We supply field equipment to army supply units, which carry stores over the last kilometres on foot.
We need a tracked, remotely driven cargo vehicle to take over that work.

1. Volume is 100 a year. The works cost should stay under €18,000 each.
2. It carries 200 kg on a flat floor of at least 1,400 x 700 mm, no more than 800 mm above the ground. Crates of 600 x 400 x 250 mm must go in from both ends and both sides.
3. Empty mass: 260 kg at most.
4. It travels ready to drive in a trailer bed of 2,000 x 1,250 mm inside. An aerial may stand above it.
5. Fully loaded, it reaches 5 km/h on the level, climbs a 30% slope, turns on the spot on firm ground and stays parked on a 30% slope with the power off. One charge lasts 10 km.
6. Mean ground pressure, loaded: under 16 kPa. Ground clearance: at least 180 mm. Expect stumps, stones and deep mud.
7. The system is 48 V nominal. It charges from the units' 58 V, 20 A chargers without opening the body. Protection is IP54, from -10 to +40 °C.
8. It carries our radio link: 12 V, 10 W, 84 x 136 mm, on two M5 screws 120 mm apart. It stops within 1 s of losing the signal, and by a hand control on the vehicle.
9. The rear takes a 4 kN pull from a shackle with a 12 mm pin. With a flat battery the vehicle must still roll when towed.
10. Two people with hand tools must be able to change the battery, or any wheel, in the field.
11. The maker is a frame-welding shop with two welders. It has no moulds or press tools, and we won't pay for any on its floor.

**Design reasoning**

**Half a tonne on a slope**

The brief allows 460 kg loaded. My parts estimate comes to about 299 kg empty, so I size everything for 499 kg, or 4.9 kN.

On a 30% slope the weight pulls back with 4,895 N x sin 16.7° = 1.41 kN. I add 0.47 kN for rolling in soft ground, a tenth of the load on the slope. Each track then pulls 0.94 kN. A 16-tooth sprocket on a 38.1 mm chain works at a radius of 97 mm, so each side needs 91 Nm.

Turning on the spot is worse. With friction of 0.7 and 990 mm of track on the ground, the turning moment is 0.7 x 4,895 x 0.99 / 4 = 848 Nm. Over a gauge of 762 mm that is 1.11 kN a track. With rolling it makes about 132 Nm, for a few seconds.

A 2 kW, 3,000 rpm motor gives 6.4 Nm rated and 12 Nm peak. Through 18:1 at 90% that is 103 and 194 Nm at the sprocket, which covers both cases. The sprocket turns at 167 rpm and moves 0.61 m of track a turn: 6.1 km/h.

**Where the load sits**

A low bed between the tracks is tempting. A 700 mm floor with two tracks of 198 mm and running gaps is already about 1,120 mm wide. Battery and motors would still lie under it, so little height is saved. I put the bed over the tracks instead. The floor ends up 707 mm above the ground, and all four sides are free for loading.

Under it sits a closed hull, 540 mm wide, of steel sheet: 3 mm at the nose, 2 mm at the belly and 1.5 mm at the sides. Two 40 x 80 x 1.5 mm tubes cross it and carry a 60 x 120 x 2 mm beam inside each track. I take 4 kN as a bogie's shock, about three times its standing load. The same blow on the idler is worse: it acts 451 mm ahead of the front tube, which then takes up to 7.8 kN at a lever of 111 mm from the hull wall: 870 Nm / 7,260 mm³ = 120 MPa. S355 has plenty left.

The cost aim and the lack of press tools decide the form of nearly everything here. Frames are sawn tube and laser-cut plate, folded where needed. Holes in tubes are drilled in jigs, and cut openings locate the cross tubes and the bogies' pivot bosses for the two welders.

**Two motors that won't fit end to end**

Reducer, motor and brake are 302 mm long together. Two in line need 604 mm, and the hull is 537 mm inside. So the units lie across the hull, one ahead of the other. Each has a bought 9:1 planetary reducer and drives its sprocket shaft by a 10B chain with 14 and 28 teeth. Slots in the feet of the brackets tension the chains.

The track sprocket overhangs the wall bearing by 111.5 mm. The peak pull of 2.0 kN bends the 35 mm shaft with 223 Nm, or 53 MPa. Even trebled for notches, that is under C45's fatigue limit of about 250 MPa. A stone that drives the idler fully back puts 6 kN on the sprocket: 159 MPa, against a yield of 305 MPa. Wall bearing and lip seal share one turned carrier, bored in one chucking, so the seal runs true to the shaft.

An 8 Nm spring-applied brake on each motor holds 144 Nm at the sprocket. That is 2.97 kN at the tracks, against 1.41 kN on the slope. For towing, two twist-lock handles in the tail pull the brakes off by cable.

**A track that opens**

A rubber belt would be quieter, but it needs a mould for our length or ties us to a catalogue size, and it is endless. I choose a roller chain of 93 links with channel shoes 180 mm wide, made to order by a chain maker. It opens at a link. The pressure is 4,895 N / (2 x 990 x 180 mm²) = 13.7 kPa.

A stone under a shoe's tip sets the steel. Half of a bogie's shock, 2 kN, at 78 mm from the chain makes 156 Nm. On about 171 mm³ that is 910 MPa. S235 would yield at 0.5 kN, less than a wheel carries standing. So the shoes are 1.5 mm boron steel at 450 HB with a yield of 1,100 MPa, and the edges of their ribs are hemmed to double thickness over the middle 124 mm.

Sprung wheel arms would ride better, but they cost springs, dampers and bearings at eight places. Four rocking bogies with two wheels each share the load without them and swing 12° each way. All fourteen wheels are turned from cast polyamide, since a mould is ruled out. Polyamide shrinks when cold and dry and swells when warm and wet. Each bearing therefore sits in an aluminium shell that is pressed both into a bore and over a ring of the wheel, so one fit is always tight. Road wheels and idlers are 125 mm wide between plates 132 mm apart, which leaves room to swell.

The idler needs give for stones, but must not move under drive. Peak pull in reverse loads it with 2.0 kN x (1 + cos 46°) = 3.4 kN. A free spring of 98 N/mm would give 35 mm under that and slacken the track. I cage the spring in the beam at 3.8 kN with a tie bolt. Only a harder knock or the swing of the bogies moves it, by 22 mm at most and at 6 kN. A separate nut sets the track's sag.

**Bed, supply and leads**

The bed is a welded tube frame with a 2 mm aluminium floor, two hinged gates and two drop sides, held by four pins with spring clips. Its fixed top rail leaves 293 mm above the floor. Four M16 bolts hold the bed to the hull, with shims, because two large weldments won't match to the millimetre.

The battery is 51.2 V and 60 Ah, low between the cross tubes. Its lithium iron phosphate cells mustn't be charged in frost, so it is bought with a 200 W heater inside, which its protection board lets the charger feed first. Warming 26.3 kg from -10 to +5 °C at about 1 kJ/kgK takes 0.39 MJ. The case loses about 33 W meanwhile, so charging starts after some 40 minutes. The heater adds about 0.3 kg. Current passes a 150 A fuse, an isolator behind a nose hatch and a contactor to one controller for each motor. The stop button, both brake release switches and the charge socket's break contact lie in one series loop. Any of them drops the contactor and cuts the brakes' current, so they close unless a release handle holds them off. Leads leave through sealed sockets in the lid, clear of the tracks.

**Putting it together and getting back in**

The hull is welded with its beams, leak-tested and painted. Then come wheels and bogies, caged springs and forks, shafts, motor units, electrics and battery. The tracks go on slack and are tensioned. Lid, bed, sides, guard and gates follow.

To reach the battery, two people take off the guard, pull the plugs, undo four bolts, lift the bed off and open the twelve-bolt lid. That is slow, and it is the price of a bed over a sealed hull.

**Against the brief**

- Cost and volume: not costed. Prices and the two welders' hours for 100 a year must be worked out before release. Stock sections, unsprung bogies, turned wheels and catalogue drives serve it.
- Payload and floor: the flat sheet is 1,614 x 780 mm at 707 mm. Floor met. Standing, 200 kg spread over it bend the front end member to 49 MPa (490 N x 270 mm / 2,700 mm³), against 235 MPa; driving shocks must still be worked out. Side openings are 765 mm long and 293 mm high, end openings 878 mm wide. Met.
- Empty mass: about 299 kg estimated against 260 kg. Missed; steel tracks alone weigh 37 kg. Even without them it would be 262 kg, so before release the buyer must accept the excess, or bed, hull and the track beams welded to it must be redesigned in aluminium, with saving, strength and price still to be worked out.
- Trailer: 1,786 mm long over gate and release handles, about 1,100 mm wide over clips and lashing ratchet. Met.
- Speed 6.1 km/h, slope, turning and parking: met by calculation, with 12% of the rated torque to spare on the slope.
- Range: 3.07 kWh, 80% used and 65% of that reaching the ground, gives 11.7 km at 490 N, less about 1 km for the 12 V loads. To be tested. At -10 °C the cells give less, so 10 km isn't shown there without the maker's figures or a larger battery.
- Ground pressure 13.7 kPa, clearance 218 mm under the drain valves: met. Stumps, stones and deep mud: to be tested, with 2.1 kN of rated pull against 0.49 kN of rolling.
- Voltage and outside charging: met, in frost by calculation and after up to 40 minutes of warming. IP54 and temperature range: to be tested.
- Radio mounting and hand stop: met, by two M5 screws 120 mm apart and the button in the tail. Stop on lost signal: to be tested.
- Rear pull: 4 kN on the lug's two 8.5 x 8 mm sides is 29 MPa, the eye's 23 mm offset brings the foot to 33 MPa against 355 MPa, and the lugs stand in line with the bulkheads. Met. Towing with a flat battery: met by the brake releases.
- Field changes of battery and wheels: to be tested.
- Maker: no moulds or press tools on its floor. Met.

The model doesn't yet have the bed, hull and track beams redesigned in aluminium.

Two margins are thin. The shoes have only 1.2 against yield when 2 kN bears on a tip, and welding softens them just where the bending peaks. With both bogies of a track at full swing, I estimate 26 mm of free chain, against 28 mm at which it could ride over the teeth. Neither is shown safe: the softened strength and the free chain must be calculated, with thicker shoes or less bogie swing if they fall short. Both need trials.

design.py (build123d, millimetres) builds the pieces and their assembly, and ends with product, the parts list, where each made piece names the folder of its shop programs. Its other words: bodies: what moves as one, the first standing still; joins: how the copies of a body hold; joints: a tree, each at 0 in the pose drawn; stops: copies that meet at the end of a range; couples: gears, screws, belts and cables; followers: pushed along until they touch; rolls: how it runs on the floor; springs: their two ends; cables: drawn only; order: each copy with the way it comes from, and how far; show: about six seconds of the product at work; along: threaded on before the wire is fixed; bends: pressed aside as the other moves; carries: the load of its use; yearly: how many are made in a year; spec: the ratings, loads, sizes and flows of such a product; drives: what moves each axis; tools: tool points with their payload; tolerances: datums, sizes and fits that matter, by piece. Part 1 of 5:

FILE: design.py
"""Tracked cargo ground robot: a welded hull on two steel tracks, under a railed bed for 200 kg.

x runs to the vehicle's left, y to the rear, z up. Panels of the hull are drawn in their place in the vehicle.
"""

import math

from build123d import *


SIDES = (1, -1)  # left, right
LOW = (Align.CENTER, Align.CENTER, Align.MIN)
HIGH = (Align.CENTER, Align.CENTER, Align.MAX)
CORNER = (Align.MIN, Align.MIN)

# ---------------------------------------------------------------- track
TRACK_X = 381  # half the gauge
TRACK_MID = 915
PITCH = 38.1  # ISO 1275 C212A double-pitch chain
ROLLER_D, LINK_H, PIN_L = 11.9, 16, 29.4
SHOE_RISE = 12  # from the pitch line to the shoes' backs, so that a tooth has room to push mud out
SHOE_W, SHOE_L, SHOE_H, SHOE_T = 180, 34, 12, 1.5
FLAP_H, FLAP_L = 34, 24  # the shoe's ends, folded inward
RIB_X, FOLD_H = 62, 6  # from here the shoe's ribs run out, to this depth at the folds
HEM_H = 4  # each rib's edge is doubled back into the channel
TEETH = 16
GROUND_LINKS, RAMP_LINKS, TOP_LINKS = 26, 9, 37
TOOTH = 360 / TEETH
PITCH_R = PITCH / 2 / math.sin(math.pi / TEETH)
APOTHEM = PITCH / 2 / math.tan(math.pi / TEETH)
WRAP = [180 - k * TOOTH for k in (5, 4, 3, 2, 1)]  # headings of the links that lie on the sprocket
RAMP_RUN = (TOP_LINKS - GROUND_LINKS) / 2 - sum(math.cos(math.radians(a)) for a in WRAP)
RAMP = 2 * math.degrees(math.acos((math.sqrt(1 + 8 * RAMP_LINKS * (RAMP_LINKS + RAMP_RUN)) - 1) / (4 * RAMP_LINKS)))  # closes the loop
RISE = [RAMP / 2, *[RAMP] * RAMP_LINKS, *WRAP]
HEADINGS = [*[0] * GROUND_LINKS, *RISE, *[180] * TOP_LINKS, *(360 - a for a in reversed(RISE))]
LOWER_RUN_Z = SHOE_H + SHOE_RISE
UPPER_RUN_Z = LOWER_RUN_Z + PITCH * sum(math.sin(math.radians(a)) for a in RISE)
SHAFT_Z = UPPER_RUN_Z - APOTHEM  # sprocket and idler
SHAFT_Y = TRACK_MID + (TOP_LINKS - 1) * PITCH / 2
IDLER_Y = 2 * TRACK_MID - SHAFT_Y

# ---------------------------------------------------------------- stock sections
GUARD_TUBE = {"type": "box", "w": 20, "h": 20, "wall": 1.5, "r": 2.5}
SMALL_TUBE = {"type": "box", "w": 25, "h": 25, "wall": 1.2, "r": 2.5}
RAIL_TUBE = {"type": "box", "w": 30, "h": 30, "wall": 1.2, "r": 2.5}
POST_TUBE = {"type": "box", "w": 40, "h": 40, "wall": 1.5, "r": 3}
BEARER_TUBE = {"type": "box", "w": 20, "h": 40, "wall": 1.2, "r": 2.5}
END_TUBE = {"type": "box", "w": 25, "h": 50, "wall": 1.5, "r": 2.5}
GATE_TUBE = {"type": "box", "w": 40, "h": 25, "wall": 1.2, "r": 3}
SIDE_TUBE = {"type": "box", "w": 50, "h": 50, "wall": 1.2, "r": 4}
CROSS_TUBE = {"type": "box", "w": 40, "h": 80, "wall": 1.5, "r": 3}
BEAM_TUBE = {"type": "box", "w": 60, "h": 120, "wall": 2, "r": 4}
GATE_ANGLE = {"type": "angle", "w": 25, "h": 25, "wall": 2}
TOP_ANGLE = {"type": "angle", "w": 30, "h": 30, "wall": 2}
BLOCK_BAR = {"type": "rect", "w": 25, "h": 10}
PIN_BAR = {"type": "round", "d": 12}
GUIDE_PIPE = {"type": "tube", "d": 20, "wall": 3.5}
SLEEVE_PIPE = {"type": "tube", "d": 12, "wall": 1.5}
POST_PIPE = {"type": "tube", "d": 22, "wall": 2.5}
WIDE_PIPE = {"type": "tube", "d": 30, "wall": 3}
BUMP_BAR = {"type": "round", "d": 22}
SLIP = 0.2  # play of a tube or pin in the cut hole that it is welded into
CLEAR = {3: 3.4, 5: 5.5, 6: 6.6, 8: 9, 10: 11, 12: 13, 16: 16.5, 22: 22.5}  # clearance holes

# ---------------------------------------------------------------- hull
HULL_X, NOSE_Y, TAIL_Y = 270, 82, 1690
BELLY_Z, KNUCKLE_Z, WALL_TOP = 220, 365, 564
WALL, SIDE_T, NOSE_T, RIM_T, RIM_W = 2, 1.5, 3, 2, 30
WALL_BEND, NOSE_BEND = 2, 4
TAIL_SLOPE = 70
CHIN_Y = NOSE_Y + KNUCKLE_Z - BELLY_Z
SEAM_Y = CHIN_Y + 43
INSIDE_X, FLOOR_Z = HULL_X - SIDE_T, BELLY_Z + WALL
NOSE_LINE = [(NOSE_Y, WALL_TOP), (NOSE_Y, KNUCKLE_Z), (CHIN_Y, BELLY_Z), (SEAM_Y, BELLY_Z)]
BELLY_LINE = [(SEAM_Y, BELLY_Z), (TAIL_Y - TAIL_SLOPE, BELLY_Z), (TAIL_Y, BELLY_Z + TAIL_SLOPE), (TAIL_Y, WALL_TOP)]
HULL_MID, HULL_L = (NOSE_Y + TAIL_Y) / 2, TAIL_Y - NOSE_Y
GASKET_T, GASKET_GAP = 5, 3.5  # the lid's bosses stop the foam's squeeze at 30%, drawn half into rim and half into lid
LID_T, LID_SKIRT, LID_GAP, LID_EDGE = 1.5, 20, 4, 14
LID_Z = WALL_TOP + RIM_T + GASKET_GAP
LID_EYES = [(s * (HULL_X - LID_EDGE), HULL_MID + k * 385) for s in SIDES for k in range(-2, 3)]
LID_BOLTS = [*LID_EYES, (0, NOSE_Y + LID_EDGE), (0, TAIL_Y - LID_EDGE)]
BLIND_D, BLIND_THREAD, LID_BOSS_L = 18, 18, 28  # bosses with a blind M10 hole
LOCK_WASHER, LARGE_SEAL, SMALL_SEAL = (21, 10.7, 2.5), (24, 16.7, 1.5), (11, 6.7, 1)  # wedge-lock washer M10; bonded seals M16 and M6
BREATHER_AT = (220, 452)
KEEL_X, KEEL_TOP = (-145, 0, 145), FLOOR_Z + SMALL_TUBE["h"]
CROSS_Y, CROSS_Z = (680, 1150), KEEL_TOP + CROSS_TUBE["h"] / 2
DRAINS, DRAIN_D = ((72, 1155), (0, 1590)), 16  # x, y: ahead of and behind the floor ribs
TIE_Z = 512
BOSS_D, BOSS_L = 36, 20
SIDE_SCREW_AT = (250, 539)  # y, z: it holds a cable tie inside
NOSE_SOCKET_X, NOSE_SOCKET_Z = 200, 448  # behind the guard they take elbow plugs, 24 across and 35 deep, whose leads hang down
TOW_X, TOW_Z, TOW_T = (109, 164), 301, 8
HITCH_Z = 350  # the hitch lugs stand in line with the bulkheads, which take their pull
STOP_BUTTON_AT, REAR_CAMERA_AT = (-105, 470), (105, 470)  # x, z
RELEASE_X, RELEASE_Z, RELEASE_PULL = 205, 440, 9  # the brakes' release handles in the tail
BEHIND = {"Charge socket": 34, "Data socket": 34, "Rear camera": 34, "Stop button": 45, "Release sleeve": 40, "Isolator": 42, "Converter fuse": 45, "Charge fuse": 45, "Breather": 12}  # each panel fitting's body
FAN_Y, VENT_Z, VENT_SQ, VENT_HOLE, VENT_SCREWS, FAN_DEPTH = 1342, 472, 150, 124, 136, 40  # air comes in through the lid over the motors and leaves by the tail
LID_SOCKETS = {"whip": (220, 1540), "lamps": (-60, 235), "stub": (-200, 150), "elbow": (-200, 190), "camera": (0, 165)}  # x, y
SOCKET_STUD, PLUG_SEAT, PLUG_L = 14, 4.5, 32
HATCH_X, HATCH_Z, HATCH_H, HATCH_LAP, HATCH_T, HATCH_SEAL = 100, 473, 126, 10, 2, 2
HATCH_Y, HATCH_GASKET_T, HATCH_GASKET_W = NOSE_Y - HATCH_SEAL, 3, 5  # the foam is squeezed by a third
HATCH_AXIS = (-HATCH_X - 6, HATCH_Y - 4)
LATCH_X, LATCH_SEAL, LATCH_BODY_L, TONGUE_T = 65, 0.8, 7, 3  # a 1 mm sealing washer, squeezed by a fifth
TONGUE_DEPTH = LATCH_SEAL + HATCH_T + HATCH_SEAL + NOSE_T
PANEL_X, PANEL_H, PANEL_DEPTH, PANEL_T = 125, 130, 55, 1.5
PANEL_Y = NOSE_Y + NOSE_T + PANEL_DEPTH
ISOLATOR_X, FUSE_X = -58, (-5, 30)
PANEL_SEAL = 1.6  # a 2 mm sealing washer, squeezed by a fifth
MAST_X, MAST_Z, MAST_TOP, MAST_REACH = -255, 432, 571, 150
MAST_Y = NOSE_Y - BLOCK_BAR["h"] - SMALL_TUBE["w"] / 2
ARM_Z = MAST_TOP - SMALL_TUBE["w"] / 2
STUB_X, STUB_L = (MAST_X - 80, MAST_X - 135), 42  # both aerials end behind the guard

# ---------------------------------------------------------------- running gear
BEAM_Y0, BEAM_Y1 = 408, 1340
BEAM_Z, BEAM_TOP = BELLY_Z + BEAM_TUBE["h"] / 2, BELLY_Z + BEAM_TUBE["h"]
BOGIE_Y, BOGIE_Z, BOGIE_SPAN, BOGIE_SWING = (TRACK_MID - 325, TRACK_MID + 325), 165, 155, 12
ROAD_R, RETURN_R = 75, 43
IDLER_R = round(APOTHEM + SHOE_RISE - 0.05, 1)
ROAD_Z = SHOE_H + ROAD_R
RETURN_Y, RETURN_Z = (TRACK_MID - 280, TRACK_MID + 280), UPPER_RUN_Z + SHOE_RISE - RETURN_R
WHEEL_W, TREAD_T = 125, 8  # leaves wet polyamide room to swell between bogie plates and in the fork
GROOVE_W, GROOVE_FLARE = 32, 3  # keeps the chain nearer the middle than the sprocket's teeth need
BEARING = (20, 42, 12)  # 6004-2RS; drawn plain
BEARING_X, RETURN_BEARING_X = 18, 28  # from the wheel's middle to each bearing
CUP_X, RETURN_CUP_X = BEARING_X + BEARING[2], RETURN_BEARING_X + BEARING[2]
SHELL_D, SHELL_PRESS, SHELL_LIP, SEAT_D = 46, 0.1, 2, 41.98  # the shell round each bearing; its seat is 42 N7
SHELL_SUNK, SHELL_FLANGE, SKIRT_T = 8, 2.5, 2  # how deep the bearing lies in the wheel's web
GRIP_D, GRIP_L, GRIP_SLOT, GRIP_DEPTH = 56, 5, 6.5, 5.5  # the ring of polyamide that a shell's skirt embraces, and the slot round it
SWELL = 0.3  # room for the wheel to swell between its bearings
WHEEL_BORE, RETURN_BORE, AXLE_D = 36, 27, 25
PLATE_X, PLATE_T = 66, 4  # inside of bogie plates and forks
AXLE_END, AXLE_HOLE = 93, 16.3
SPACER_D, SPACER_BORE, ROLLER_WASHER_T = 25, 21, 5
WHEEL_HUB = {ROAD_R: 40, IDLER_R: 50, RETURN_R: 19}  # radius between the two treads
PIVOT_D, BUSH_D, BUSH_L, BUSH_FLANGE, PIVOT_BOSS_D, PIVOT_BOSS_X = 25, 31, 20, 6.5, 40, 59
PIVOT_SEAL = (24.1, 32, 4)  # G 25 x 32 x 4 with its lip free; the lip faces outward, so that grease flushes the bush
GREASE_D, GREASE_L, GREASE_THREAD, GREASE_HOLE, GREASE_X = 5, 58, 8, 3, 37
BUSH_PRESS, PIVOT_PLAY = 0.07, 0.1  # pressing closes the bush by half of the play
HANGER_X = 22  # under the beam's webs
BUMP_R, BUMP_PLAY, BUMP_END = 40, 1, 73
BEAM_DOUBLER = (70, 112, 3)
BRACKET_X, BRACKET_T, BRACKET_EYE = 70, 6, 17  # the return rollers' brackets stand inside the shoes' folded ends
RECOIL, TAKE_UP = 22, 38  # the idler's travel: back against the spring, and forward by the tension nut
FORK_Y = IDLER_Y + 117  # back of the fork
FORK_Z0, FORK_Z1, FORK_BEND = 230, 364, 5
FORK_RIB_T, FORK_RIB_H, FORK_RIB_GAP = 6, 16, 17
GUIDE_Y, GUIDE_X, GUIDE_WASHER_D, CHEEK_H, CHEEK_END, CHEEK_R = (440, 545), 36, 34, 64, 605, 15
CHEEK_X, CHEEK_TOP = BEAM_TUBE["w"] / 2 + 0.5, BEAM_TOP + 2  # the bridge on the cheeks runs clear of the beam
GUIDE_Z = CHEEK_TOP - 30
BRIDGE_L, BRIDGE_T, BRIDGE_WINDOW, BRIDGE_WINDOWS = CHEEK_END - CHEEK_R - FORK_Y, 2, (36, 56), 3
# The recoil spring lies low in the beam, on the line of the track's pull. A tie bolt cages it between piston and seat at 3.8 kN, above the 3.4 kN that the
# peak drive puts on the idler in reverse, so only a stone or the bogies move it (98 N/mm, 6 kN where the spigots meet)
SPRING_WIRE, SPRING_D, SPRING_COILS, SPRING_FREE, SPRING_L = 10, 52, 14, 251, 212
SCREW_Z, SCREW_L, FRONT_PLATE_T = 255, 110, 3
FORK_RIB_Z = (SCREW_Z - FORK_RIB_GAP - FORK_RIB_T, CHEEK_TOP - CHEEK_H - FORK_RIB_T, CHEEK_TOP + BRIDGE_T)  # under the tension screw, under the cheeks and on the bridge
PISTON_Y, PISTON_L, PISTON_BORE, PISTON_DEPTH = BEAM_Y0 - FRONT_PLATE_T - 5, 12, 17, 90  # its bore takes the tension screw's tail and the tie bolt's head
SPIGOT_D, SPIGOT_L, TIE_BOLT_L = SPRING_D - 2 * SPRING_WIRE - 1, (SPRING_L - RECOIL) / 2, 180
SPRING_Y, SEAT_T, SEAT_STEM, SEAT_PIN_Z = PISTON_Y + PISTON_L, 8, 12, 18
SEAT_PINS = [(SPRING_Y + SPRING_L + SEAT_T + PIN_BAR["d"] / 2, SCREW_Z + s * SEAT_PIN_Z) for s in SIDES]

# ---------------------------------------------------------------- drive
SHAFT_D, SHAFT_SEAT_D, SLIP_D, COLLAR_D = 35, 35.01, 34.95, 42  # the wall bearing's seat is k6; both ends are f7, for hubs and flanged bearing
SHAFT_X0, LAND_X, LAND_L, HUB_X, HUB_L = 80, 278, 14, 356, 50
END_CAP_T, SHAFT_HOLLOW = 8, (20, 70)  # the shaft's inner end carries no torque, and is drilled out
HUB_D, HUB_FLANGE_D, HUB_FLANGE_T, HUB_PCD, SPROCKET_T = 56, 104, 10, 84, 10
TIP_R, TIP_TAPER, TIP_ANGLE = round(PITCH_R + ROLLER_D / 2, 1), 3, 30  # the teeth narrow to 4 at their tips
MUD_SLOT = (7, 10)  # width, and depth from the roller's centre
RING_X = TRACK_X - SPROCKET_T / 2
KEY = (10, 8, 32, 5)  # DIN 6885 A: width, height, length, depth in the shaft
UNIT_SQ, UNIT_BOLTS, UNIT_FLANGE, UNIT_H = 117, 92, 15, 44  # UCF207
PAD_T, BULKHEAD_X, BULKHEAD_T = 6, 130, 4
HITCH_X = BULKHEAD_X + BULKHEAD_T / 2
WALL_BEARING, SEAL = (SHAFT_D, 72, 17), (45, 75, 8)  # 6207-2RS and DIN 3760, in one carrier
WALL_BEARING_X, WALL_SEAT_D = LAND_X - WALL_BEARING[2], 71.98  # the seat is 72 N7
CARRIER_D, CARRIER_T, CARRIER_PILOT, CARRIER_PCD, MUD_RING_T = 112, 18, 84, 98, 2
CARRIER_GASKET_T, CARRIER_X = 1, INSIDE_X + 0.8  # the gasket is squeezed by a fifth
CARRIER_FACE, CARRIER_SCREWS = CARRIER_X + CARRIER_T, 6
CHAIN_X, CHAIN_PITCH, CHAIN_ROLLER, CHAIN_TEETH, CHAIN_LINKS = 200, 15.875, 10.16, (14, 28), (44, 64)  # ISO 606 10B-1
CHAIN_R = [z * CHAIN_PITCH / (2 * math.pi) for z in CHAIN_TEETH]
CHAIN_FACE, CHAIN_HUB_L = CHAIN_X + 4.5, (30, 35)  # the outer face of pinion and chain wheel, and their hubs
CHAIN_HUB_X = [CHAIN_FACE - length for length in CHAIN_HUB_L]
CIRCLIP, CIRCLIP_GROOVE, SHAFT_SPACER = (33, 1.5), 1.6, (40, 36)  # DIN 471 35 x 1.5; the chain wheel lies between it and a spacer from the wall bearing
CIRCLIP_X, PINION_WASHER = CHAIN_HUB_X[1] - CIRCLIP_GROOVE, (30, 10.5, 2.5)
KEYWAYS = [(x, x + KEY[2]) for x in (CHAIN_FACE - (CHAIN_HUB_L[1] + KEY[2]) / 2, HUB_X + 8)]  # closed, and as long as their keys
OUTPUT_L, OUTPUT_THREAD = 40, 22  # the reducer's shaft ends just inside the pinion, with an M10 centre hole
MOTOR_Z, MOUNT_X, MOUNT_T, MOUNT_BEND, MOUNT_W, MOUNT_TOE = 316, 164, 6, 8, 140, 244
RIB_W, MOTOR_DECK_T, DECK_NUT = GUARD_TUBE["w"], 4, (17, 8, 10)  # DIN 929 M10
FOOT_Z = FLOOR_Z + RIB_W + MOTOR_DECK_T
FOOT_X, FOOT_Y = 226, (-48, 0, 48)  # between chain and rim, where a straight driver reaches the bolts
REDUCER_D, REDUCER_L, REDUCER_PILOT, REDUCER_PCD, REDUCER_RATIO, OUTPUT_D = 115, 110, 80, 100, 9, 25  # planetary size 120
MOTOR_SQ, MOTOR_L, MOTOR_PILOT, MOTOR_PCD, MOTOR_FLANGE, ROTOR_D = 130, 150, 110, 145, 12, 22  # servo frame 130
BRAKE_D, BRAKE_L, BRAKE_PCD, ADJUSTER_L = 102, 42, 90, 10
MOTOR_X = MOUNT_X - REDUCER_L
TAIL_X, TAIL_T, TAIL_BEND, TAIL_W = MOTOR_L + BRAKE_L - MOTOR_X, 3, 3, 104  # the brake's rear face, on the hull's other side, and the bracket that carries it
TAIL_FOOT_X, TAIL_FOOT_Y, TAIL_TOE = 157, (-30, 30), 169
LEVER_X, LEVER_L, LEVER_PIN = TAIL_X - BRAKE_L + 20, RELEASE_Z - MOTOR_Z, 6  # the brake's release lever
LEVER_T, SWITCH, SWITCH_Y, SWITCH_THREAD, SWITCH_NUT_H = 8, (17.5, 49, 24), 88, 12, 3  # a limit switch on each tail bracket, so far above the motor's axis
PLUNGER_D, PLUNGER_TRAVEL = 7, 5.5
PLUNGER_L = TAIL_X + TAIL_T - LEVER_X - LEVER_T / 2 - 2  # it opens in the first third of the handle's pull, before the brake lets go
RATIO = REDUCER_RATIO * CHAIN_TEETH[1] / CHAIN_TEETH[0]


def chain_centres(links):
    """Centre distance at which a drive chain of so many links is taut."""
    free = (links - sum(CHAIN_TEETH) / 2) * CHAIN_PITCH
    return (free + math.sqrt(free**2 - 8 * (CHAIN_R[1] - CHAIN_R[0]) ** 2)) / 4


MOTOR_Y = [SHAFT_Y - math.sqrt(chain_centres(n) ** 2 - (SHAFT_Z - MOTOR_Z) ** 2) for n in CHAIN_LINKS]
RIB_PITCH = MOTOR_Y[0] - MOTOR_Y[1]
RIB_Y = [sum(MOTOR_Y) / 2 + k * RIB_PITCH for k in (1, 0, -1)]
BULKHEAD_Y = RIB_Y[0] + RIB_W / 2

# ---------------------------------------------------------------- electrics
BATTERY, BATTERY_Y, MAT_T, PAN_T = (340, 400, 190), sum(CROSS_Y) / 2, 3, 1.5
BATTERY_Z = KEEL_TOP + PAN_T + MAT_T
BATTERY_TOP = BATTERY_Z + BATTERY[2]
STRIP_T, CLAMP_T = 6, 2
CLAMP_Z, CROSS_TOP = BATTERY_TOP + 4, CROSS_Z + CROSS_TUBE["h"] / 2  # the foam strip is squeezed by a third
PAN_RIM = 45
CONTROLLER_Y, CONTROLLER_Z, CONTROLLER_HOLES, SPREADER_T = 915, 470, (170, 90), 5
TRAY, TRAY_Y, TRAY_T, TRAY_MOUNTS = (440, 340), 465, 2, (390, 290)
WELD_NUT_H, BUFFER_D, BUFFER_PAD_T, BUFFER_H = 6.5, 25, 15, 20
TRAY_Z = FLOOR_Z + BUFFER_PAD_T + BUFFER_H
DECK_Z = TRAY_Z + TRAY_T
UNIT_BASE = 5
UNITS = {"Main fuse": (150, 535, 110), "Contactor": (150, 385, 76), "Fuse block": (60, 545, 110), "Negative busbar": (-20, 545, 110), "Converter": (-130, 535, 110), "Radio": (-135, 385, 120)}  # x, y, screw spacing
POSTS = {"Main fuse": (30, [(0, 32), (0, -32)]), "Contactor": (62, [(0, 15), (0, -15), (-17, 0)]), "Fuse block": (30, [(0, -32), (15, 32), (-15, 32)]),
         "Negative busbar": (20, [(0, y) for y in (38, 19, 0, -38, -19)]), "Converter": (30, [(20, 35), (-20, 35), (20, -35)]),
         "Radio": (28, [*((x, 40) for x in (30, 10, -10, -30)), *((x, -40) for x in (30, 10, -10, -30))])}  # height of the case, terminal posts
POST_H, POLE_H, POLE_X, BUS_X, POLE_Y = 10, 14, 120, 70, -165
CONTROLLER_H, POWER_POSTS, SOCKETS = 48, [(x, 25) for x in (-52, -26, 0, 26, 52)], [(-40, -10), (40, -10)]
BOARD, BOARD_R, BOARD_T, BOARD_AT, STANDOFF = (150, 110), 3, 1.6, (10, 385), 10
BOARD_HOLES = [(70, 50), (70, -50), (-70, 50), (-70, -50), (-28, 24), (32, 6), (0, -24)]
BOARD_Z = TRAY_Z + STANDOFF
TERMINAL_Y, PLUG_Y = 37, -48
TERMINALS = {name: -45 + 15 * k for k, name in enumerate(("supply", "aux", "lamps", "fan", "right brake", "left brake", "contactor", "stop"))}
INTERLOCKS = {name: TERMINAL_Y - 15 * k for k, name in enumerate(("right release", "left release", "charge"), 1)}  # y of the plugs ahead of the stop button's, in series with it
PLUGS = {"radio": -42, "battery": 8, "right controller": 25, "left controller": 42}

# ---------------------------------------------------------------- bed
BED_L, BED_Z, BED_TOP, FRAME_X = 1620, 655, 705, 467
POST_X, POST_Z, POST_BOLT_Z, LUG_T = 142, 470, 492, 6
POST_Y = POST_TUBE["h"] / 2
SLEEVE_X = POST_TUBE["w"] / 2 + 0.5  # the sleeves stand proud, so that lugs and bolts squeeze them and not the posts
FRONT_SHIM, REAR_SHIM, LARGE_WASHER = (24, 17, 2), (50, 17, 3), (50, 17, 3)  # the bed drops in with these gaps, which are then shimmed to suit
LUG_X = SLEEVE_X + FRONT_SHIM[2]
EYE_NUT = (63, 35, 35, 13)  # DIN 582 M16 on each front post bolt: ring, eye, collar and its height; it is held upright while the bolt is turned
REAR_POST_X, REAR_POST_Z, REAR_POST_Y = HULL_X + BOSS_L + REAR_SHIM[2] + SLEEVE_X, TIE_Z - 22, BED_L - POST_Y
CHANNEL_X, CHANNEL_W, CHANNEL_H, CHANNEL_T = 412, 104, 68, 1.5
CHANNEL_L = BED_L - 2 * END_TUBE["w"]
BEARER_Y = [BED_L / 2 + k * 364 for k in (-1.5, -0.5, 0.5, 1.5)]
BEARER_X = CHANNEL_X - CHANNEL_W / 2
STRINGER_L = BEARER_Y[0] - BEARER_TUBE["w"] / 2 - END_TUBE["w"]
ROLLER_Y, ROLLER_Z, ROLLER_OD, ROLLER_L = [BED_L / 2 + k * 379 for k in range(-2, 3)], 652, 48, 99
SHEET_X, SHEET_T = 390, 2  # laps onto the roller channels
SHEET_SCREW_X, SHEET_SCREW_Y, END_SCREW_X, PILOT_D = 378, [BED_L / 2 + k * 340 for k in range(-2, 3)], (-250, 0, 250), 3.8
RAIL_X, RAIL_TOP = 454, 1030
CORNER_T, CORNER_Z, CORNER_X = 5, 645, 517
BLOCK_L = 26
SIDE_X, SIDE_Z, SIDE_TOP, SIDE_Y, SIDE_CAP = 520, 662, 966, 9, 4
SIDE_AXIS, SIDE_BORE = (503, 672), PIN_BAR["d"] + 0.4  # x, z
SIDE_BAR_X = SIDE_X - SMALL_TUBE["w"] / 2
FRICTION_WASHER, PRESSURE_WASHER, SIDE_WASHER = (24, 12.4, 1), (24, 12.4, 5), (24, 8.4, 2)  # the sides' rear pivots drag with about 4 N m
SIDE_SLEEVE_L = FRICTION_WASHER[2] + CORNER_T + 0.8 * PRESSURE_WASHER[2]  # the rubber is squeezed by a fifth
SIDE_SHIM = (*SIDE_WASHER[:2], SIDE_Y - SIDE_CAP - FRICTION_WASHER[2])  # a side is located at its rear pivot, shimmed to suit, and floats on its front pin: the two weldments may differ by 8 mm
SIDE_PAIR = 22  # the two middle uprights, from the middle
GATE_X, GATE_Y, GATE_Z, GATE_TOP, GATE_BAR_X, GATE_CAP = 500, -46, 720, 947, 177, 2
GATE_BACK = GATE_Y + GATE_ANGLE["h"]
HINGE_X, HINGE_REACH, HINGE_T, HINGE_R = (-440, 0, 440), 24, 5, 12
CLEVIS = HINGE_T / 2 + 1  # from a hinge's middle to each of its two fixed lugs
HINGE_Z = GATE_Z - HINGE_REACH
GATE_FALL = (165, 145)  # front gate onto the guard, rear gate onto its buffers
BUFFER_X, BUFFER_REACH = GATE_BAR_X + GATE_ANGLE["w"] / 2, TAIL_Y + BUFFER_PAD_T + BUFFER_H - BED_L - HINGE_REACH
BUFFER_Z = HINGE_Z + (BUFFER_REACH * math.cos(math.radians(GATE_FALL[1])) + GATE_Y + HINGE_REACH) / math.sin(math.radians(GATE_FALL[1])) - BUFFER_D / 2
LATCH_Z, LATCH_PIN_X, LATCH_D, TAB_T = 925, 508, 10, 4
CLIP_Y, CLIP_D = GATE_BACK - 3, 3.5
LAMP_Y, LAMP_Z, LAMP_D, LAMP_L, BRACKET_REACH = 150, 635, 50, 90, 30  # the lamps shine out between bed and guard
LAMP_X = [s * POST_X + POST_TUBE["w"] / 2 + HINGE_T for s in SIDES]  # each hangs to the left of its post
CAMERA_AT, CAMERA_DROP, CAMERA_L = (0, END_TUBE["w"] + BRACKET_REACH, 660), 20, 50  # looks out between bed and guard
WHIP_AT = (GATE_X + BRACKET_REACH, BED_L - GATE_Y - HINGE_R, 865)

# ---------------------------------------------------------------- guard; sizes to the middle of its tubes
GUARD_X, GUARD_TOP, GUARD_WING, GUARD_LOW = 457, 590, 456, 349
GUARD_INNER_X, GUARD_LOW_X, GUARD_SLOPE = 252, 255, 38
GUARD_BOLT_Z = 561
GUARD_HALF = GUARD_TUBE["w"] / 2

# ---------------------------------------------------------------- cargo
CASE, CASE_AT, REAR_CASE_AT = (340, 270), (56, 228), (240, 1330)
CASE_H, CASE_LID, TOP_CASE_H, TOP_CASE_LID, CASE_RIB = 238, 45, 190, 65, 4
TUB, TUB_AT = (640, 440, 255), (100, 815)
CARGO_Z = BED_TOP + SHEET_T
STRAP_T, SPOOL, SPOOL_R = 2, (-58, 17), 11
RATCHET = Plane((STRAP_T, 1450, 754), x_dir=(0, 1, 0), z_dir=(1, 0, 0)).location * Rot(0, 0, 7)  # from the drop side's outer face


# ================================================================ places and sketches


def at_x(x, y, z, s=1):
    """A place on side s whose z points outward, with y up."""
    return Plane((s * x, y, z), x_dir=(0, s, 0), z_dir=(s, 0, 0)).location


def to_x(x, y, z, s=1):
    """A place on side s whose z points inward, with y up."""
    return at_x(-x, y, z, -s)


def at_y(x, y, z, s=1):
    """A place whose z points aft (1) or forward (-1), with y up."""
    return Plane((x, y, z), x_dir=(-s, 0, 0), z_dir=(0, s, 0)).location


def plate_at(x, thickness, s=1, y=0, z=0):
    """A plate that stands fore and aft from x outward on side s, the same way round on both sides."""
    return at_x(x if s > 0 else -x - thickness, y, z)


def polar(r, angle):
    return r * math.cos(math.radians(angle)), r * math.sin(math.radians(angle))


def circle_of(diameter, count, start=0):
    return [polar(diameter / 2, start + 360 * k / count) for k in range(count)]


def square_of(a, b=None):
    return [(i * a / 2, j * (b or a) / 2) for i in (1, -1) for j in (1, -1)]


def outline(*points):
    """A polygon; a third number rounds that corner."""
    with BuildSketch() as sketch:
        Polygon(*(p[:2] for p in points), align=None)
        for p in points:
            if len(p) > 2:
                fillet(sketch.vertices().sort_by_distance((*p[:2], 0))[0], p[2])
    return sketch.sketch


def bent(line, t, r):
    """Edge view of a folded sheet whose outside follows the line, turning left at each bend."""
    normals = [Vector(a[1] - b[1], b[0] - a[0]).normalized() for a, b in zip(line, line[1:])]
    inner = [Vector(p) + (m + n) * (t / (1 + m.dot(n))) for p, m, n in zip(line, [normals[0], *normals], [*normals, normals[-1]])]
    rounded = lambda points, radius: [points[0], *((*p, radius) for p in points[1:-1]), points[-1]]
    return outline(*rounded(line, r + t), *rounded([(p.X, p.Y) for p in reversed(inner)], r))


def flat(sketch, thickness):
    with BuildPart() as part:
        extrude(sketch, thickness, dir=(0, 0, 1))
    return part.part


def turned(*points):
    """A solid of revolution about z, from (radius, z) points."""
    with BuildPart() as part:
        revolve(Plane.XZ * outline(*points), Axis.Z)
    return part.part


def ring(outer, bore, length):
    return turned((bore / 2, 0), (outer / 2, 0), (outer / 2, length), (bore / 2, length))


def both_ends(*half):
    """The points of one end of a turned outline, and those of its mirrored other end."""
    return [*half, *((r, -z) for r, z in reversed(half))]


def bar(section, length, start=0, end=0, holes=()):
    """A sawn length of stock along z, with its mitres. holes: (z, diameter, "x" or "y") through all, "+y" through that wall; a fourth number moves an "x" hole along y."""
    kind, over = section["type"], 60
    with BuildPart() as part:
        with BuildSketch(Plane.XY.offset(-over)):
            if kind == "box":
                RectangleRounded(section["w"], section["h"], section["r"])
                offset(amount=-section["wall"], mode=Mode.SUBTRACT)
            elif kind == "angle":
                Rectangle(section["w"], section["h"], align=CORNER)
                with Locations((section["wall"], section["wall"])):
                    Rectangle(section["w"], section["h"], align=CORNER, mode=Mode.SUBTRACT)
            elif kind == "rect":
                Rectangle(section["w"], section["h"])
            else:
                Circle(section["d"] / 2)
                if kind == "tube":
                    Circle(section["d"] / 2 - section["wall"], mode=Mode.SUBTRACT)
        extrude(amount=length + 2 * over)
        split(bisect_by=Plane((0, 0, 0), z_dir=(-math.tan(math.radians(start)), 0, 1)), keep=Keep.TOP)
        split(bisect_by=Plane((0, 0, length), z_dir=(-math.tan(math.radians(end)), 0, 1)), keep=Keep.BOTTOM)
        for z, d, way, *aside in holes:
            with BuildSketch(Plane((0, sum(aside), z), z_dir=(1, 0, 0) if way == "x" else (0, 1, 0))):
                Circle(d / 2)
            extrude(amount=over, both=way != "+y", mode=Mode.SUBTRACT)
    return part.part


def drilled(sketch, *patterns):
    """The sketch with holes; each pattern is (diameter, centres)."""
    with BuildSketch() as result:
        add(sketch)
        for d, centres in patterns:
            with Locations(*centres):
                Circle(d / 2, mode=Mode.SUBTRACT)
    return result.sketch


def lug(half_base, eye, radius, hole):
    """A lug that stands on the x axis and tapers to a round eye."""
    def tangent(x, way):
        away = math.hypot(x - eye[0], eye[1])
        angle = math.degrees(math.atan2(-eye[1], x - eye[0])) + way * math.degrees(math.acos(radius / away))
        return tuple(c + d for c, d in zip(eye, polar(radius, angle)))

    with BuildSketch() as sketch:
        with BuildLine():
            Polyline(tangent(-half_base, -1), (-half_base, 0), (half_base, 0), tangent(half_base, 1))
            ThreePointArc(tangent(half_base, 1), (eye[0], eye[1] + radius), tangent(-half_base, -1))
        make_face()
        with Locations(eye):
            Circle(hole / 2, mode=Mode.SUBTRACT)
    return sketch.sketch


# ================================================================ hull


def make_hull_nose():
    with BuildPart() as nose:
        extrude(Plane.YZ * bent(NOSE_LINE, NOSE_T, NOSE_BEND), INSIDE_X, both=True)
        with BuildSketch(Plane.XZ.offset(-NOSE_Y)):
            with Locations((0, HATCH_Z)):
                RectangleRounded(2 * (HATCH_X - HATCH_LAP), HATCH_H - 2 * HATCH_LAP, 6)
            with Locations(*((s * NOSE_SOCKET_X, NOSE_SOCKET_Z) for s in SIDES)):
                Circle(CLEAR[22] / 2)
        extrude(amount=-NOSE_T, mode=Mode.SUBTRACT)
    return nose.part


def vent_opening():
    with BuildSketch() as opening:
        RectangleRounded(VENT_HOLE, VENT_HOLE, 4)
        with Locations(*square_of(VENT_SCREWS)):
            Circle(CLEAR[5] / 2)
    return opening.sketch


def make_hull_belly():
    """Belly and tail in one sheet."""
    with BuildPart() as belly:
        extrude(Plane.YZ * bent(BELLY_LINE, WALL, WALL_BEND), INSIDE_X, both=True)
        with BuildSketch(Plane.XZ.offset(-TAIL_Y)):
            with Locations(STOP_BUTTON_AT, REAR_CAMERA_AT, *((s * RELEASE_X, RELEASE_Z) for s in SIDES)):
                Circle(CLEAR[22] / 2)
            with Locations((0, VENT_Z)):
                add(vent_opening())
        extrude(amount=WALL, mode=Mode.SUBTRACT)
        with Locations(*((x, y, FLOOR_Z) for x, y in DRAINS)):
            Hole(DRAIN_D / 2, WALL)
    return belly.part


def make_hull_side():
    corners = [NOSE_LINE[0], *((*p, NOSE_BEND + NOSE_T) for p in NOSE_LINE[1:3]), *((*p, WALL_BEND + WALL) for p in BELLY_LINE[1:3]), BELLY_LINE[3]]
    with BuildPart() as side:
        with BuildSketch():
            add(outline(*corners))
            with Locations(*((y, CROSS_Z) for y in CROSS_Y)):
                RectangleRounded(CROSS_TUBE["w"] + SLIP, CROSS_TUBE["h"] + SLIP, CROSS_TUBE["r"], mode=Mode.SUBTRACT)
            with Locations(*((CONTROLLER_Y + y, CONTROLLER_Z + z) for y, z in square_of(*CONTROLLER_HOLES)), SIDE_SCREW_AT):
                Circle(CLEAR[6] / 2, mode=Mode.SUBTRACT)
            with Locations((REAR_POST_Y, TIE_Z)):
                Circle(CLEAR[22] / 2, mode=Mode.SUBTRACT)  # between boss and rear tie, both seal-welded: room for the post bolt's tip with a thin shim
            with Locations((SHAFT_Y, SHAFT_Z)):
                Circle(CARRIER_D / 2 + 4, mode=Mode.SUBTRACT)  # seal-welded to the bearing pad
        extrude(amount=SIDE_T)
    return side.part


def rim_frame():
    with BuildSketch() as frame:
        Rectangle(2 * HULL_X, HULL_L)
        RectangleRounded(2 * (HULL_X - RIM_W), HULL_L - 2 * RIM_W, 10, mode=Mode.SUBTRACT)
    return drilled(frame.sketch, (BLIND_D + SLIP, [(x, y - HULL_MID) for x, y in LID_BOLTS]))


def make_hull_rim():
    return flat(rim_frame(), RIM_T)


def make_lid_gasket():
    return flat(rim_frame(), GASKET_T)


def blind_boss(length):
    """A boss with a blind M10 hole in its top, at z = 0."""
    r, drill, depth = BLIND_D / 2, 8.5 / 2, BLIND_THREAD + 4
    return turned((0, -length), (r, -length), (r, 0), (5, 0), (5, -BLIND_THREAD), (drill, -BLIND_THREAD), (drill, -depth), (0, -depth - drill * math.tan(math.radians(31))))


def make_lid_boss():  # closed below, so that no water passes the lid's bolts
    return blind_boss(LID_BOSS_L)


def pan(half_x, half_y, high, t):
    """A sheet with all four edges folded up, its corners notched."""
    inset = t + WALL_BEND + 1
    folded = lambda half: bent([(-half, high), (-half, 0), (half, 0), (half, high)], t, WALL_BEND)
    with BuildPart() as part:
        extrude(Plane.XZ * folded(half_x), half_y - inset, both=True)
        extrude(Plane.YZ * folded(half_y), half_x - inset, both=True)
    return part.part


def make_lid():
    """Drawn as it is folded, with its top face down."""
    with BuildPart() as lid:
        add(pan(HULL_X + LID_GAP + LID_T, HULL_L / 2 + LID_GAP + LID_T, LID_SKIRT, LID_T))
        with Locations(*((x, y - HULL_MID, LID_T) for x, y in LID_BOLTS)):
            Hole(CLEAR[10] / 2, LID_T)
        with Locations((-BREATHER_AT[0], BREATHER_AT[1] - HULL_MID, LID_T)):
            Hole(CLEAR[22] / 2, LID_T)
        with Locations(*((-x, y - HULL_MID, LID_T) for x, y in LID_SOCKETS.values())):
            Hole(CLEAR[16] / 2, LID_T)
        extrude(Pos(0, FAN_Y - HULL_MID) * vent_opening(), LID_T, mode=Mode.SUBTRACT)
    return lid.part


def make_cross_tube():
    return bar(CROSS_TUBE, 2 * (TRACK_X - BEAM_DOUBLER[2]) - BEAM_TUBE["w"])


def make_floor_rib():  # carries the motors across the belly
    return bar(GUARD_TUBE, 2 * INSIDE_X)


def make_keel_rib():  # takes a stump under the belly to the cross tubes, and keeps the battery off the sheet
    return bar(SMALL_TUBE, RIB_Y[2] - RIB_W / 2 - SEAM_Y)


def make_rear_tie():  # carries the bed's rear bosses across the hull
    return bar(POST_TUBE, 2 * INSIDE_X)


def make_threaded_boss():  # M16
    return turned((8, 0), (BOSS_D / 2, 0), (BOSS_D / 2, BOSS_L - 1), (BOSS_D / 2 - 1, BOSS_L), (8, BOSS_L))


def make_tow_lug():
    return flat(lug(27, (23, 33), 15, 13), TOW_T)


def make_post_lug():
    return flat(lug(42, (0, NOSE_Y - POST_Y), 20, CLEAR[16]), LUG_T)


def make_aerial_mast():
    return bar(SMALL_TUBE, ARM_Z - MAST_Z, end=45)


def make_aerial_arm():
    return bar(SMALL_TUBE, MAST_REACH, start=-45, holes=[(MAST_X - x, CLEAR[8], "y") for x in STUB_X])


def make_steel_block():
    """Stop for the drop sides, and spacer under the aerial mast."""
    return bar(BLOCK_BAR, BLOCK_L)


def make_hatch():
    with BuildSketch() as door:
        RectangleRounded(2 * HATCH_X, HATCH_H, 3)
    return flat(drilled(door.sketch, (CLEAR[16], [(LATCH_X, 0)])), HATCH_T)


def make_hatch_gasket():  # narrow and soft, so that finger and thumb turn the latch
    with BuildSketch() as frame:
        RectangleRounded(2 * (HATCH_X - HATCH_LAP + HATCH_GASKET_W), HATCH_H - 2 * (HATCH_LAP - HATCH_GASKET_W), 6 + HATCH_GASKET_W)
        offset(amount=-HATCH_GASKET_W, mode=Mode.SUBTRACT)
    return flat(frame.sketch, HATCH_GASKET_T)


def make_switch_panel():  # behind the hatch
    line = [(PANEL_X, -PANEL_DEPTH), (PANEL_X, 0), (-PANEL_X, 0), (-PANEL_X, -PANEL_DEPTH)]
    with BuildPart() as panel:
        extrude(bent(line, PANEL_T, WALL_BEND), PANEL_H / 2, both=True)
        with BuildSketch(Plane.XZ):
            with Locations(*((x, 0) for x in (ISOLATOR_X, *FUSE_X))):
                Circle(CLEAR[22] / 2)
        extrude(amount=PANEL_T, mode=Mode.SUBTRACT)
    return panel.part


# ================================================================ running gear


def make_track_beam():
    guides = [(y - BEAM_Y0, GUIDE_PIPE["d"] + 0.25, "x", GUIDE_Z - BEAM_Z) for y in GUIDE_Y]
    return bar(BEAM_TUBE, BEAM_Y1 - BEAM_Y0, holes=guides + [(y - BEAM_Y0, PIN_BAR["d"] + SLIP, "x", z - BEAM_Z) for y, z in SEAT_PINS])

def make_beam_doubler():  # spreads a cross tube's moment to the beam's corners
    with BuildSketch() as plate:
        RectangleRounded(*BEAM_DOUBLER[:2], 6)
        with Locations((0, CROSS_Z - BEAM_Z)):
            RectangleRounded(CROSS_TUBE["w"] - 12, CROSS_TUBE["h"] - 12, 6, mode=Mode.SUBTRACT)  # inside the tube
    return flat(plate.sketch, BEAM_DOUBLER[2])


def make_beam_cap():
    with BuildSketch() as cap:
        RectangleRounded(BEAM_TUBE["w"] - 2, BEAM_TUBE["h"] - 2, BEAM_TUBE["r"] - 1)
    return flat(drilled(cap.sketch, (6, [(0, 9 - BEAM_TUBE["h"] / 2)])), WALL)  # with a drain hole


def make_guide_sleeve():
    return bar(GUIDE_PIPE, 2 * GUIDE_X)


def make_beam_front_plate():  # the spring's piston slides through it
    with BuildSketch() as plate:
        RectangleRounded(BEAM_TUBE["w"], BEAM_TUBE["h"], BEAM_TUBE["r"])
    return flat(drilled(plate.sketch, (SPRING_D + 1.5, [(0, SCREW_Z - BEAM_Z)])), FRONT_PLATE_T)


def make_recoil_spring():
    return ring(SPRING_D, SPRING_D - 2 * SPRING_WIRE, SPRING_L)


def make_spring_piston():  # between tension nut and spring; it slides on the tie bolt
    r, bore, hole, spigot, end = SPRING_D / 2, PISTON_BORE / 2, CLEAR[10] / 2, SPIGOT_D / 2, PISTON_L + SPIGOT_L
    return turned((bore, 0), (r - 3, 0), (r, 3), (r, PISTON_L), (spigot, PISTON_L), (spigot, end - 3), (spigot - 2, end), (hole, end), (hole, PISTON_DEPTH), (bore, PISTON_DEPTH))


def make_spring_seat():  # its stem finds the gap between the two pins that it bears on
    r, hole, spigot, stem, end = SPRING_D / 2, CLEAR[10] / 2, SPIGOT_D / 2, SEAT_PIN_Z - PIN_BAR["d"] / 2 - 0.25, SEAT_T + SEAT_STEM
    return turned((hole, -SPIGOT_L), (spigot - 2, -SPIGOT_L), (spigot, 3 - SPIGOT_L), (spigot, 0), (r, 0), (r, SEAT_T), (stem, SEAT_T), (stem, end - 4), (stem - 1.5, end), (hole, end))


def make_seat_pin():  # welded flush in both webs of the beam
    return bar(PIN_BAR, BEAM_TUBE["w"])


def make_bogie_hanger():
    drop = BELLY_Z - BOGIE_Z
    return flat(drilled(lug(58, (0, drop), 31, PIVOT_BOSS_D + SLIP), (BUMP_BAR["d"] + SLIP, [(0, drop - BUMP_R)])), PLATE_T)


def make_pivot_boss(stock=0):
    """The room between its bushes takes the grease. stock: what is left in the bore for the reamer."""
    outer, bore = PIVOT_BOSS_D / 2, (BUSH_D - stock) / 2
    end = [(bore, PIVOT_BOSS_X - 0.5 - stock / 2), (BUSH_D / 2 + 0.5, PIVOT_BOSS_X), (outer - 0.5, PIVOT_BOSS_X), (outer, PIVOT_BOSS_X - 0.5)]
    return turned(*both_ends(*end))


def make_pivot_bush():  # its flange holds a seal
    bore, seat, flange, seal, floor = PIVOT_D / 2, (BUSH_D + BUSH_PRESS) / 2, PIVOT_BOSS_D / 2 - 1, PIVOT_SEAL[1] / 2, BUSH_FLANGE - PIVOT_SEAL[2] - 0.3
    return turned((bore, -BUSH_L), (seat - 0.5, -BUSH_L), (seat, 1.5 - BUSH_L), (seat, 0), (flange, 0), (flange, BUSH_FLANGE), (seal + 0.3, BUSH_FLANGE), (seal, BUSH_FLANGE - 0.3), (seal, floor),
                  (bore + 0.5, floor), (bore, floor - 0.5))


def threaded_end(shoulder, end, d=16):
    """Outline of a shaft's end from its tip back to the shoulder."""
    return [(0, end), (d / 2 - 1.5, end), (d / 2, end - 1.5), (d / 2, shoulder)]


def make_pivot_pin():  # M16 ends; an M6 nipple in the outer one feeds grease between the bushes
    r, floor = (PIVOT_D - PIVOT_PLAY) / 2, AXLE_END - GREASE_L
    with BuildPart() as pin:
        add(turned(*both_ends(*threaded_end(PLATE_X, AXLE_END), (r - 0.5, PLATE_X), (r, PLATE_X - 1))))
        add(turned((0, AXLE_END), (3, AXLE_END), (3, AXLE_END - GREASE_THREAD), (GREASE_D / 2, AXLE_END - GREASE_THREAD), (GREASE_D / 2, floor), (0, floor - 1.5)), mode=Mode.SUBTRACT)
        with BuildSketch(Plane.XZ):
            with Locations((0, GREASE_X)):
                Circle(GREASE_HOLE / 2)
        extrude(amount=-r, mode=Mode.SUBTRACT)
    return pin.part


def make_grease_nipple():
    with BuildPart() as nipple:
        add(hexagon(7, 3))
        add(turned((0, -5.5), (3, -5.5), (3, 0), (2.2, 0), (2.2, 5), (3.25, 6.5), (2.2, 9), (0, 9)))
    return nipple.part


def make_bump_bar():  # ends the bogie's swing in the slots of its plates
    return bar(BUMP_BAR, 2 * BUMP_END)


def make_bogie_plate():
    drop, eye, crown = BOGIE_Z - ROAD_Z, 22, BUMP_R + 24
    lean = math.degrees(math.atan2(drop, BOGIE_SPAN))
    slot = BOGIE_SWING - math.degrees(BUMP_PLAY / BUMP_R)
    top, bottom = polar(eye, 90 - lean), polar(eye, -90 - lean / 2)
    axle = lambda s, p: (s * (BOGIE_SPAN + p[0]), p[1] - drop)
    back = lambda s: [axle(s, top), (s * 52, 10), (s * 26, crown)]
    with BuildPart() as plate:
        with BuildSketch() as sketch:
            with BuildLine():
                Polyline(*back(1), *reversed(back(-1)))
                Polyline(axle(1, bottom), (0, -42), axle(-1, bottom))
                for s in SIDES:
                    ThreePointArc(axle(s, top), axle(s, (eye, 0)), axle(s, bottom))
            make_face()
            fillet(sketch.vertices().filter_by_position(Axis.X, -60, 60), 20)
            with Locations((0, 0), *(axle(s, (0, 0)) for s in SIDES)):
                Circle(AXLE_HOLE / 2, mode=Mode.SUBTRACT)
            SlotArc(CenterArc((0, 0), BUMP_R, 90 - slot, 2 * slot, mode=Mode.PRIVATE), BUMP_BAR["d"] + 2 * BUMP_PLAY, mode=Mode.SUBTRACT)
        extrude(amount=PLATE_T)
    return plate.part


def twin_wheel(radius, slotted, bearing=BEARING_X, bore=WHEEL_BORE):
    """Two cupped wheels on one hub, which straddle the track's chain and hold two bearing shells."""
    face, cheek, cup, seat, floor, web = WHEEL_W / 2, GROOVE_W / 2, radius - TREAD_T, SHELL_D / 2, bearing - SHELL_LIP - SWELL, bearing + SHELL_SUNK
    grip, slot = GRIP_D / 2, GRIP_D / 2 + GRIP_SLOT
    corner = 3 if cup - slot > 3 else 0.3
    inside = [(bore / 2, floor), (seat, floor), (seat, web - 0.5), (seat + 0.5, web), *[(grip, web), (grip, web - GRIP_DEPTH), (slot, web - GRIP_DEPTH), (slot, web)] * slotted,
              (cup - corner, web), (cup, web + corner), (cup, face - 1), (cup + 1, face)]
    return turned(*both_ends(*inside, (radius - 2, face), (radius, face - 2), (radius, cheek + GROOVE_FLARE), (radius - GROOVE_FLARE, cheek), (WHEEL_HUB[radius], cheek)))


def make_road_wheel(slotted=True):
    return twin_wheel(ROAD_R, slotted)


def make_idler(slotted=True):
    return twin_wheel(IDLER_R, slotted)


def make_return_roller(slotted=True):
    return twin_wheel(RETURN_R, slotted, RETURN_BEARING_X, RETURN_BORE)


def make_bearing_shell(slotted=True):
    """Pressed both into and over a ring of the wheel: cold, dry polyamide shrinks onto its body, and warm, wet polyamide swells into its skirt. Its lip lies behind the bearing, so that it can't walk out."""
    r, seat, lip, end = (SHELL_D + SHELL_PRESS) / 2, SEAT_D / 2, SEAT_D / 2 - 2, BEARING[2]
    skirt, rim, hem, roof = (GRIP_D - SHELL_PRESS) / 2, GRIP_D / 2 + SKIRT_T, SHELL_SUNK - GRIP_L, end - SHELL_FLANGE
    slot = [(r, roof), (skirt, roof), (skirt, hem + 0.5), (skirt + 0.5, hem)] if slotted else [(r, hem)]
    return turned((lip, -SHELL_LIP), (r - 0.5, -SHELL_LIP), (r, 1.5 - SHELL_LIP), *slot, (rim, hem), (rim, end), (seat + 0.4, end), (seat, end - 0.4), (seat, 0), (lip, 0))


def make_wheel_axle():  # M16 ends
    seat, short = BEARING[0] / 2, PLATE_X - 0.5
    return turned(*both_ends(*threaded_end(short, AXLE_END), (seat - 0.5, short), (seat, short - 1), (seat, BEARING_X), (AXLE_D / 2, BEARING_X)))


def make_axle_spacer():
    return ring(SPACER_D, SPACER_BORE, PLATE_X - CUP_X)


def make_bearing_spacer():
    return ring(SPACER_D, SPACER_BORE, 2 * RETURN_BEARING_X)


def make_stub_axle():  # M12 at the roller; its spigot is welded into the bracket
    seat, short, back = BEARING[0] / 2, RETURN_CUP_X - 0.5, -BRACKET_X - BRACKET_T
    return turned(*threaded_end(short, RETURN_CUP_X + ROLLER_WASHER_T + 18, 12), (seat - 0.5, short), (seat, short - 1), (seat, -RETURN_CUP_X), (AXLE_D / 2, -RETURN_CUP_X), (AXLE_D / 2, -BRACKET_X),
                  (8, -BRACKET_X), (8, back + 1), (7, back), (0, back))


def make_roller_washer():  # clamps the bearings' inner rings
    return ring(SPACER_D, CLEAR[12], ROLLER_WASHER_T)


def make_roller_bracket():  # about the return roller's axle; it stands on a cross tube and down its side
    near, top, eye = CROSS_Y[0] - CROSS_TUBE["w"] / 2 - RETURN_Y[0], CROSS_TOP - RETURN_Z, BRACKET_EYE
    far, foot = near + CROSS_TUBE["w"] - 4, top - 60
    shape = outline((-eye - 2, eye, 15), (near - 12, foot, 4), (near, foot), (near, top), (far, top), (far, top + 8, 4), (eye - 6, eye, 15))
    return flat(drilled(shape, (16 + SLIP, [(0, 0)])), BRACKET_T)


def make_idler_fork():  # about the idler's axle
    out, back, eye = PLATE_X + PLATE_T, FORK_Y - IDLER_Y, 24
    top, bottom, knee = FORK_Z1 - SHAFT_Z, FORK_Z0 - SHAFT_Z, back - 30
    with BuildPart() as fork:
        extrude(bent([(out, -eye), (out, back), (-out, back), (-out, -eye)], PLATE_T, FORK_BEND), -bottom, both=True)
        with BuildSketch(Plane.YZ):
            add(outline((-eye, -eye, 8), (knee, bottom), (back, bottom), (back, top), (-eye, top, 8)))
            with Locations((-eye, 0)):
                SlotCenterToCenter(2 * eye, AXLE_HOLE, mode=Mode.SUBTRACT)  # open to the front: the track keeps the axle home
        extrude(amount=out, both=True, mode=Mode.INTERSECT)
        with Locations(Plane.XZ.offset(-back) * Pos(0, SCREW_Z - SHAFT_Z)):
            Cylinder(CLEAR[16] / 2, 2 * PLATE_T, mode=Mode.SUBTRACT)
    return fork.part


def make_fork_rib():  # stiffens the fork's back against the tension screw and the cheeks
    half = PLATE_X - FORK_BEND
    return flat(outline((-half, 0), (half, 0), (half, 4), (half / 2, FORK_RIB_H), (-half / 2, FORK_RIB_H), (-half, 4)), FORK_RIB_T)


def make_fork_cheek():
    length, top = CHEEK_END - FORK_Y, CHEEK_TOP - GUIDE_Z
    with BuildSketch() as cheek:
        add(outline((0, top - CHEEK_H), (length, top - CHEEK_H, CHEEK_R), (length, top, CHEEK_R), (0, top)))
        with Locations(*((y - FORK_Y + (TAKE_UP - RECOIL) / 2, 0) for y in GUIDE_Y)):
            SlotCenterToCenter(RECOIL + TAKE_UP - 0.5, GUIDE_PIPE["d"] + 0.5, mode=Mode.SUBTRACT)
    return flat(cheek.sketch, PLATE_T)


def make_fork_bridge():
    """Closes the two cheeks to a channel over the beam, which holds the idler in line against a push from the side."""
    width, length = BRIDGE_WINDOW
    with BuildPart() as bridge:
        with BuildSketch(Pos(0, BRIDGE_L / 2)):
            Rectangle(2 * CHEEK_X + PLATE_T, BRIDGE_L)
            with GridLocations(1, (BRIDGE_L + length) / (BRIDGE_WINDOWS + 1), 1, BRIDGE_WINDOWS):
                SlotOverall(length, width, rotation=90, mode=Mode.SUBTRACT)  # let mud out
        extrude(amount=BRIDGE_T)
    return bridge.part
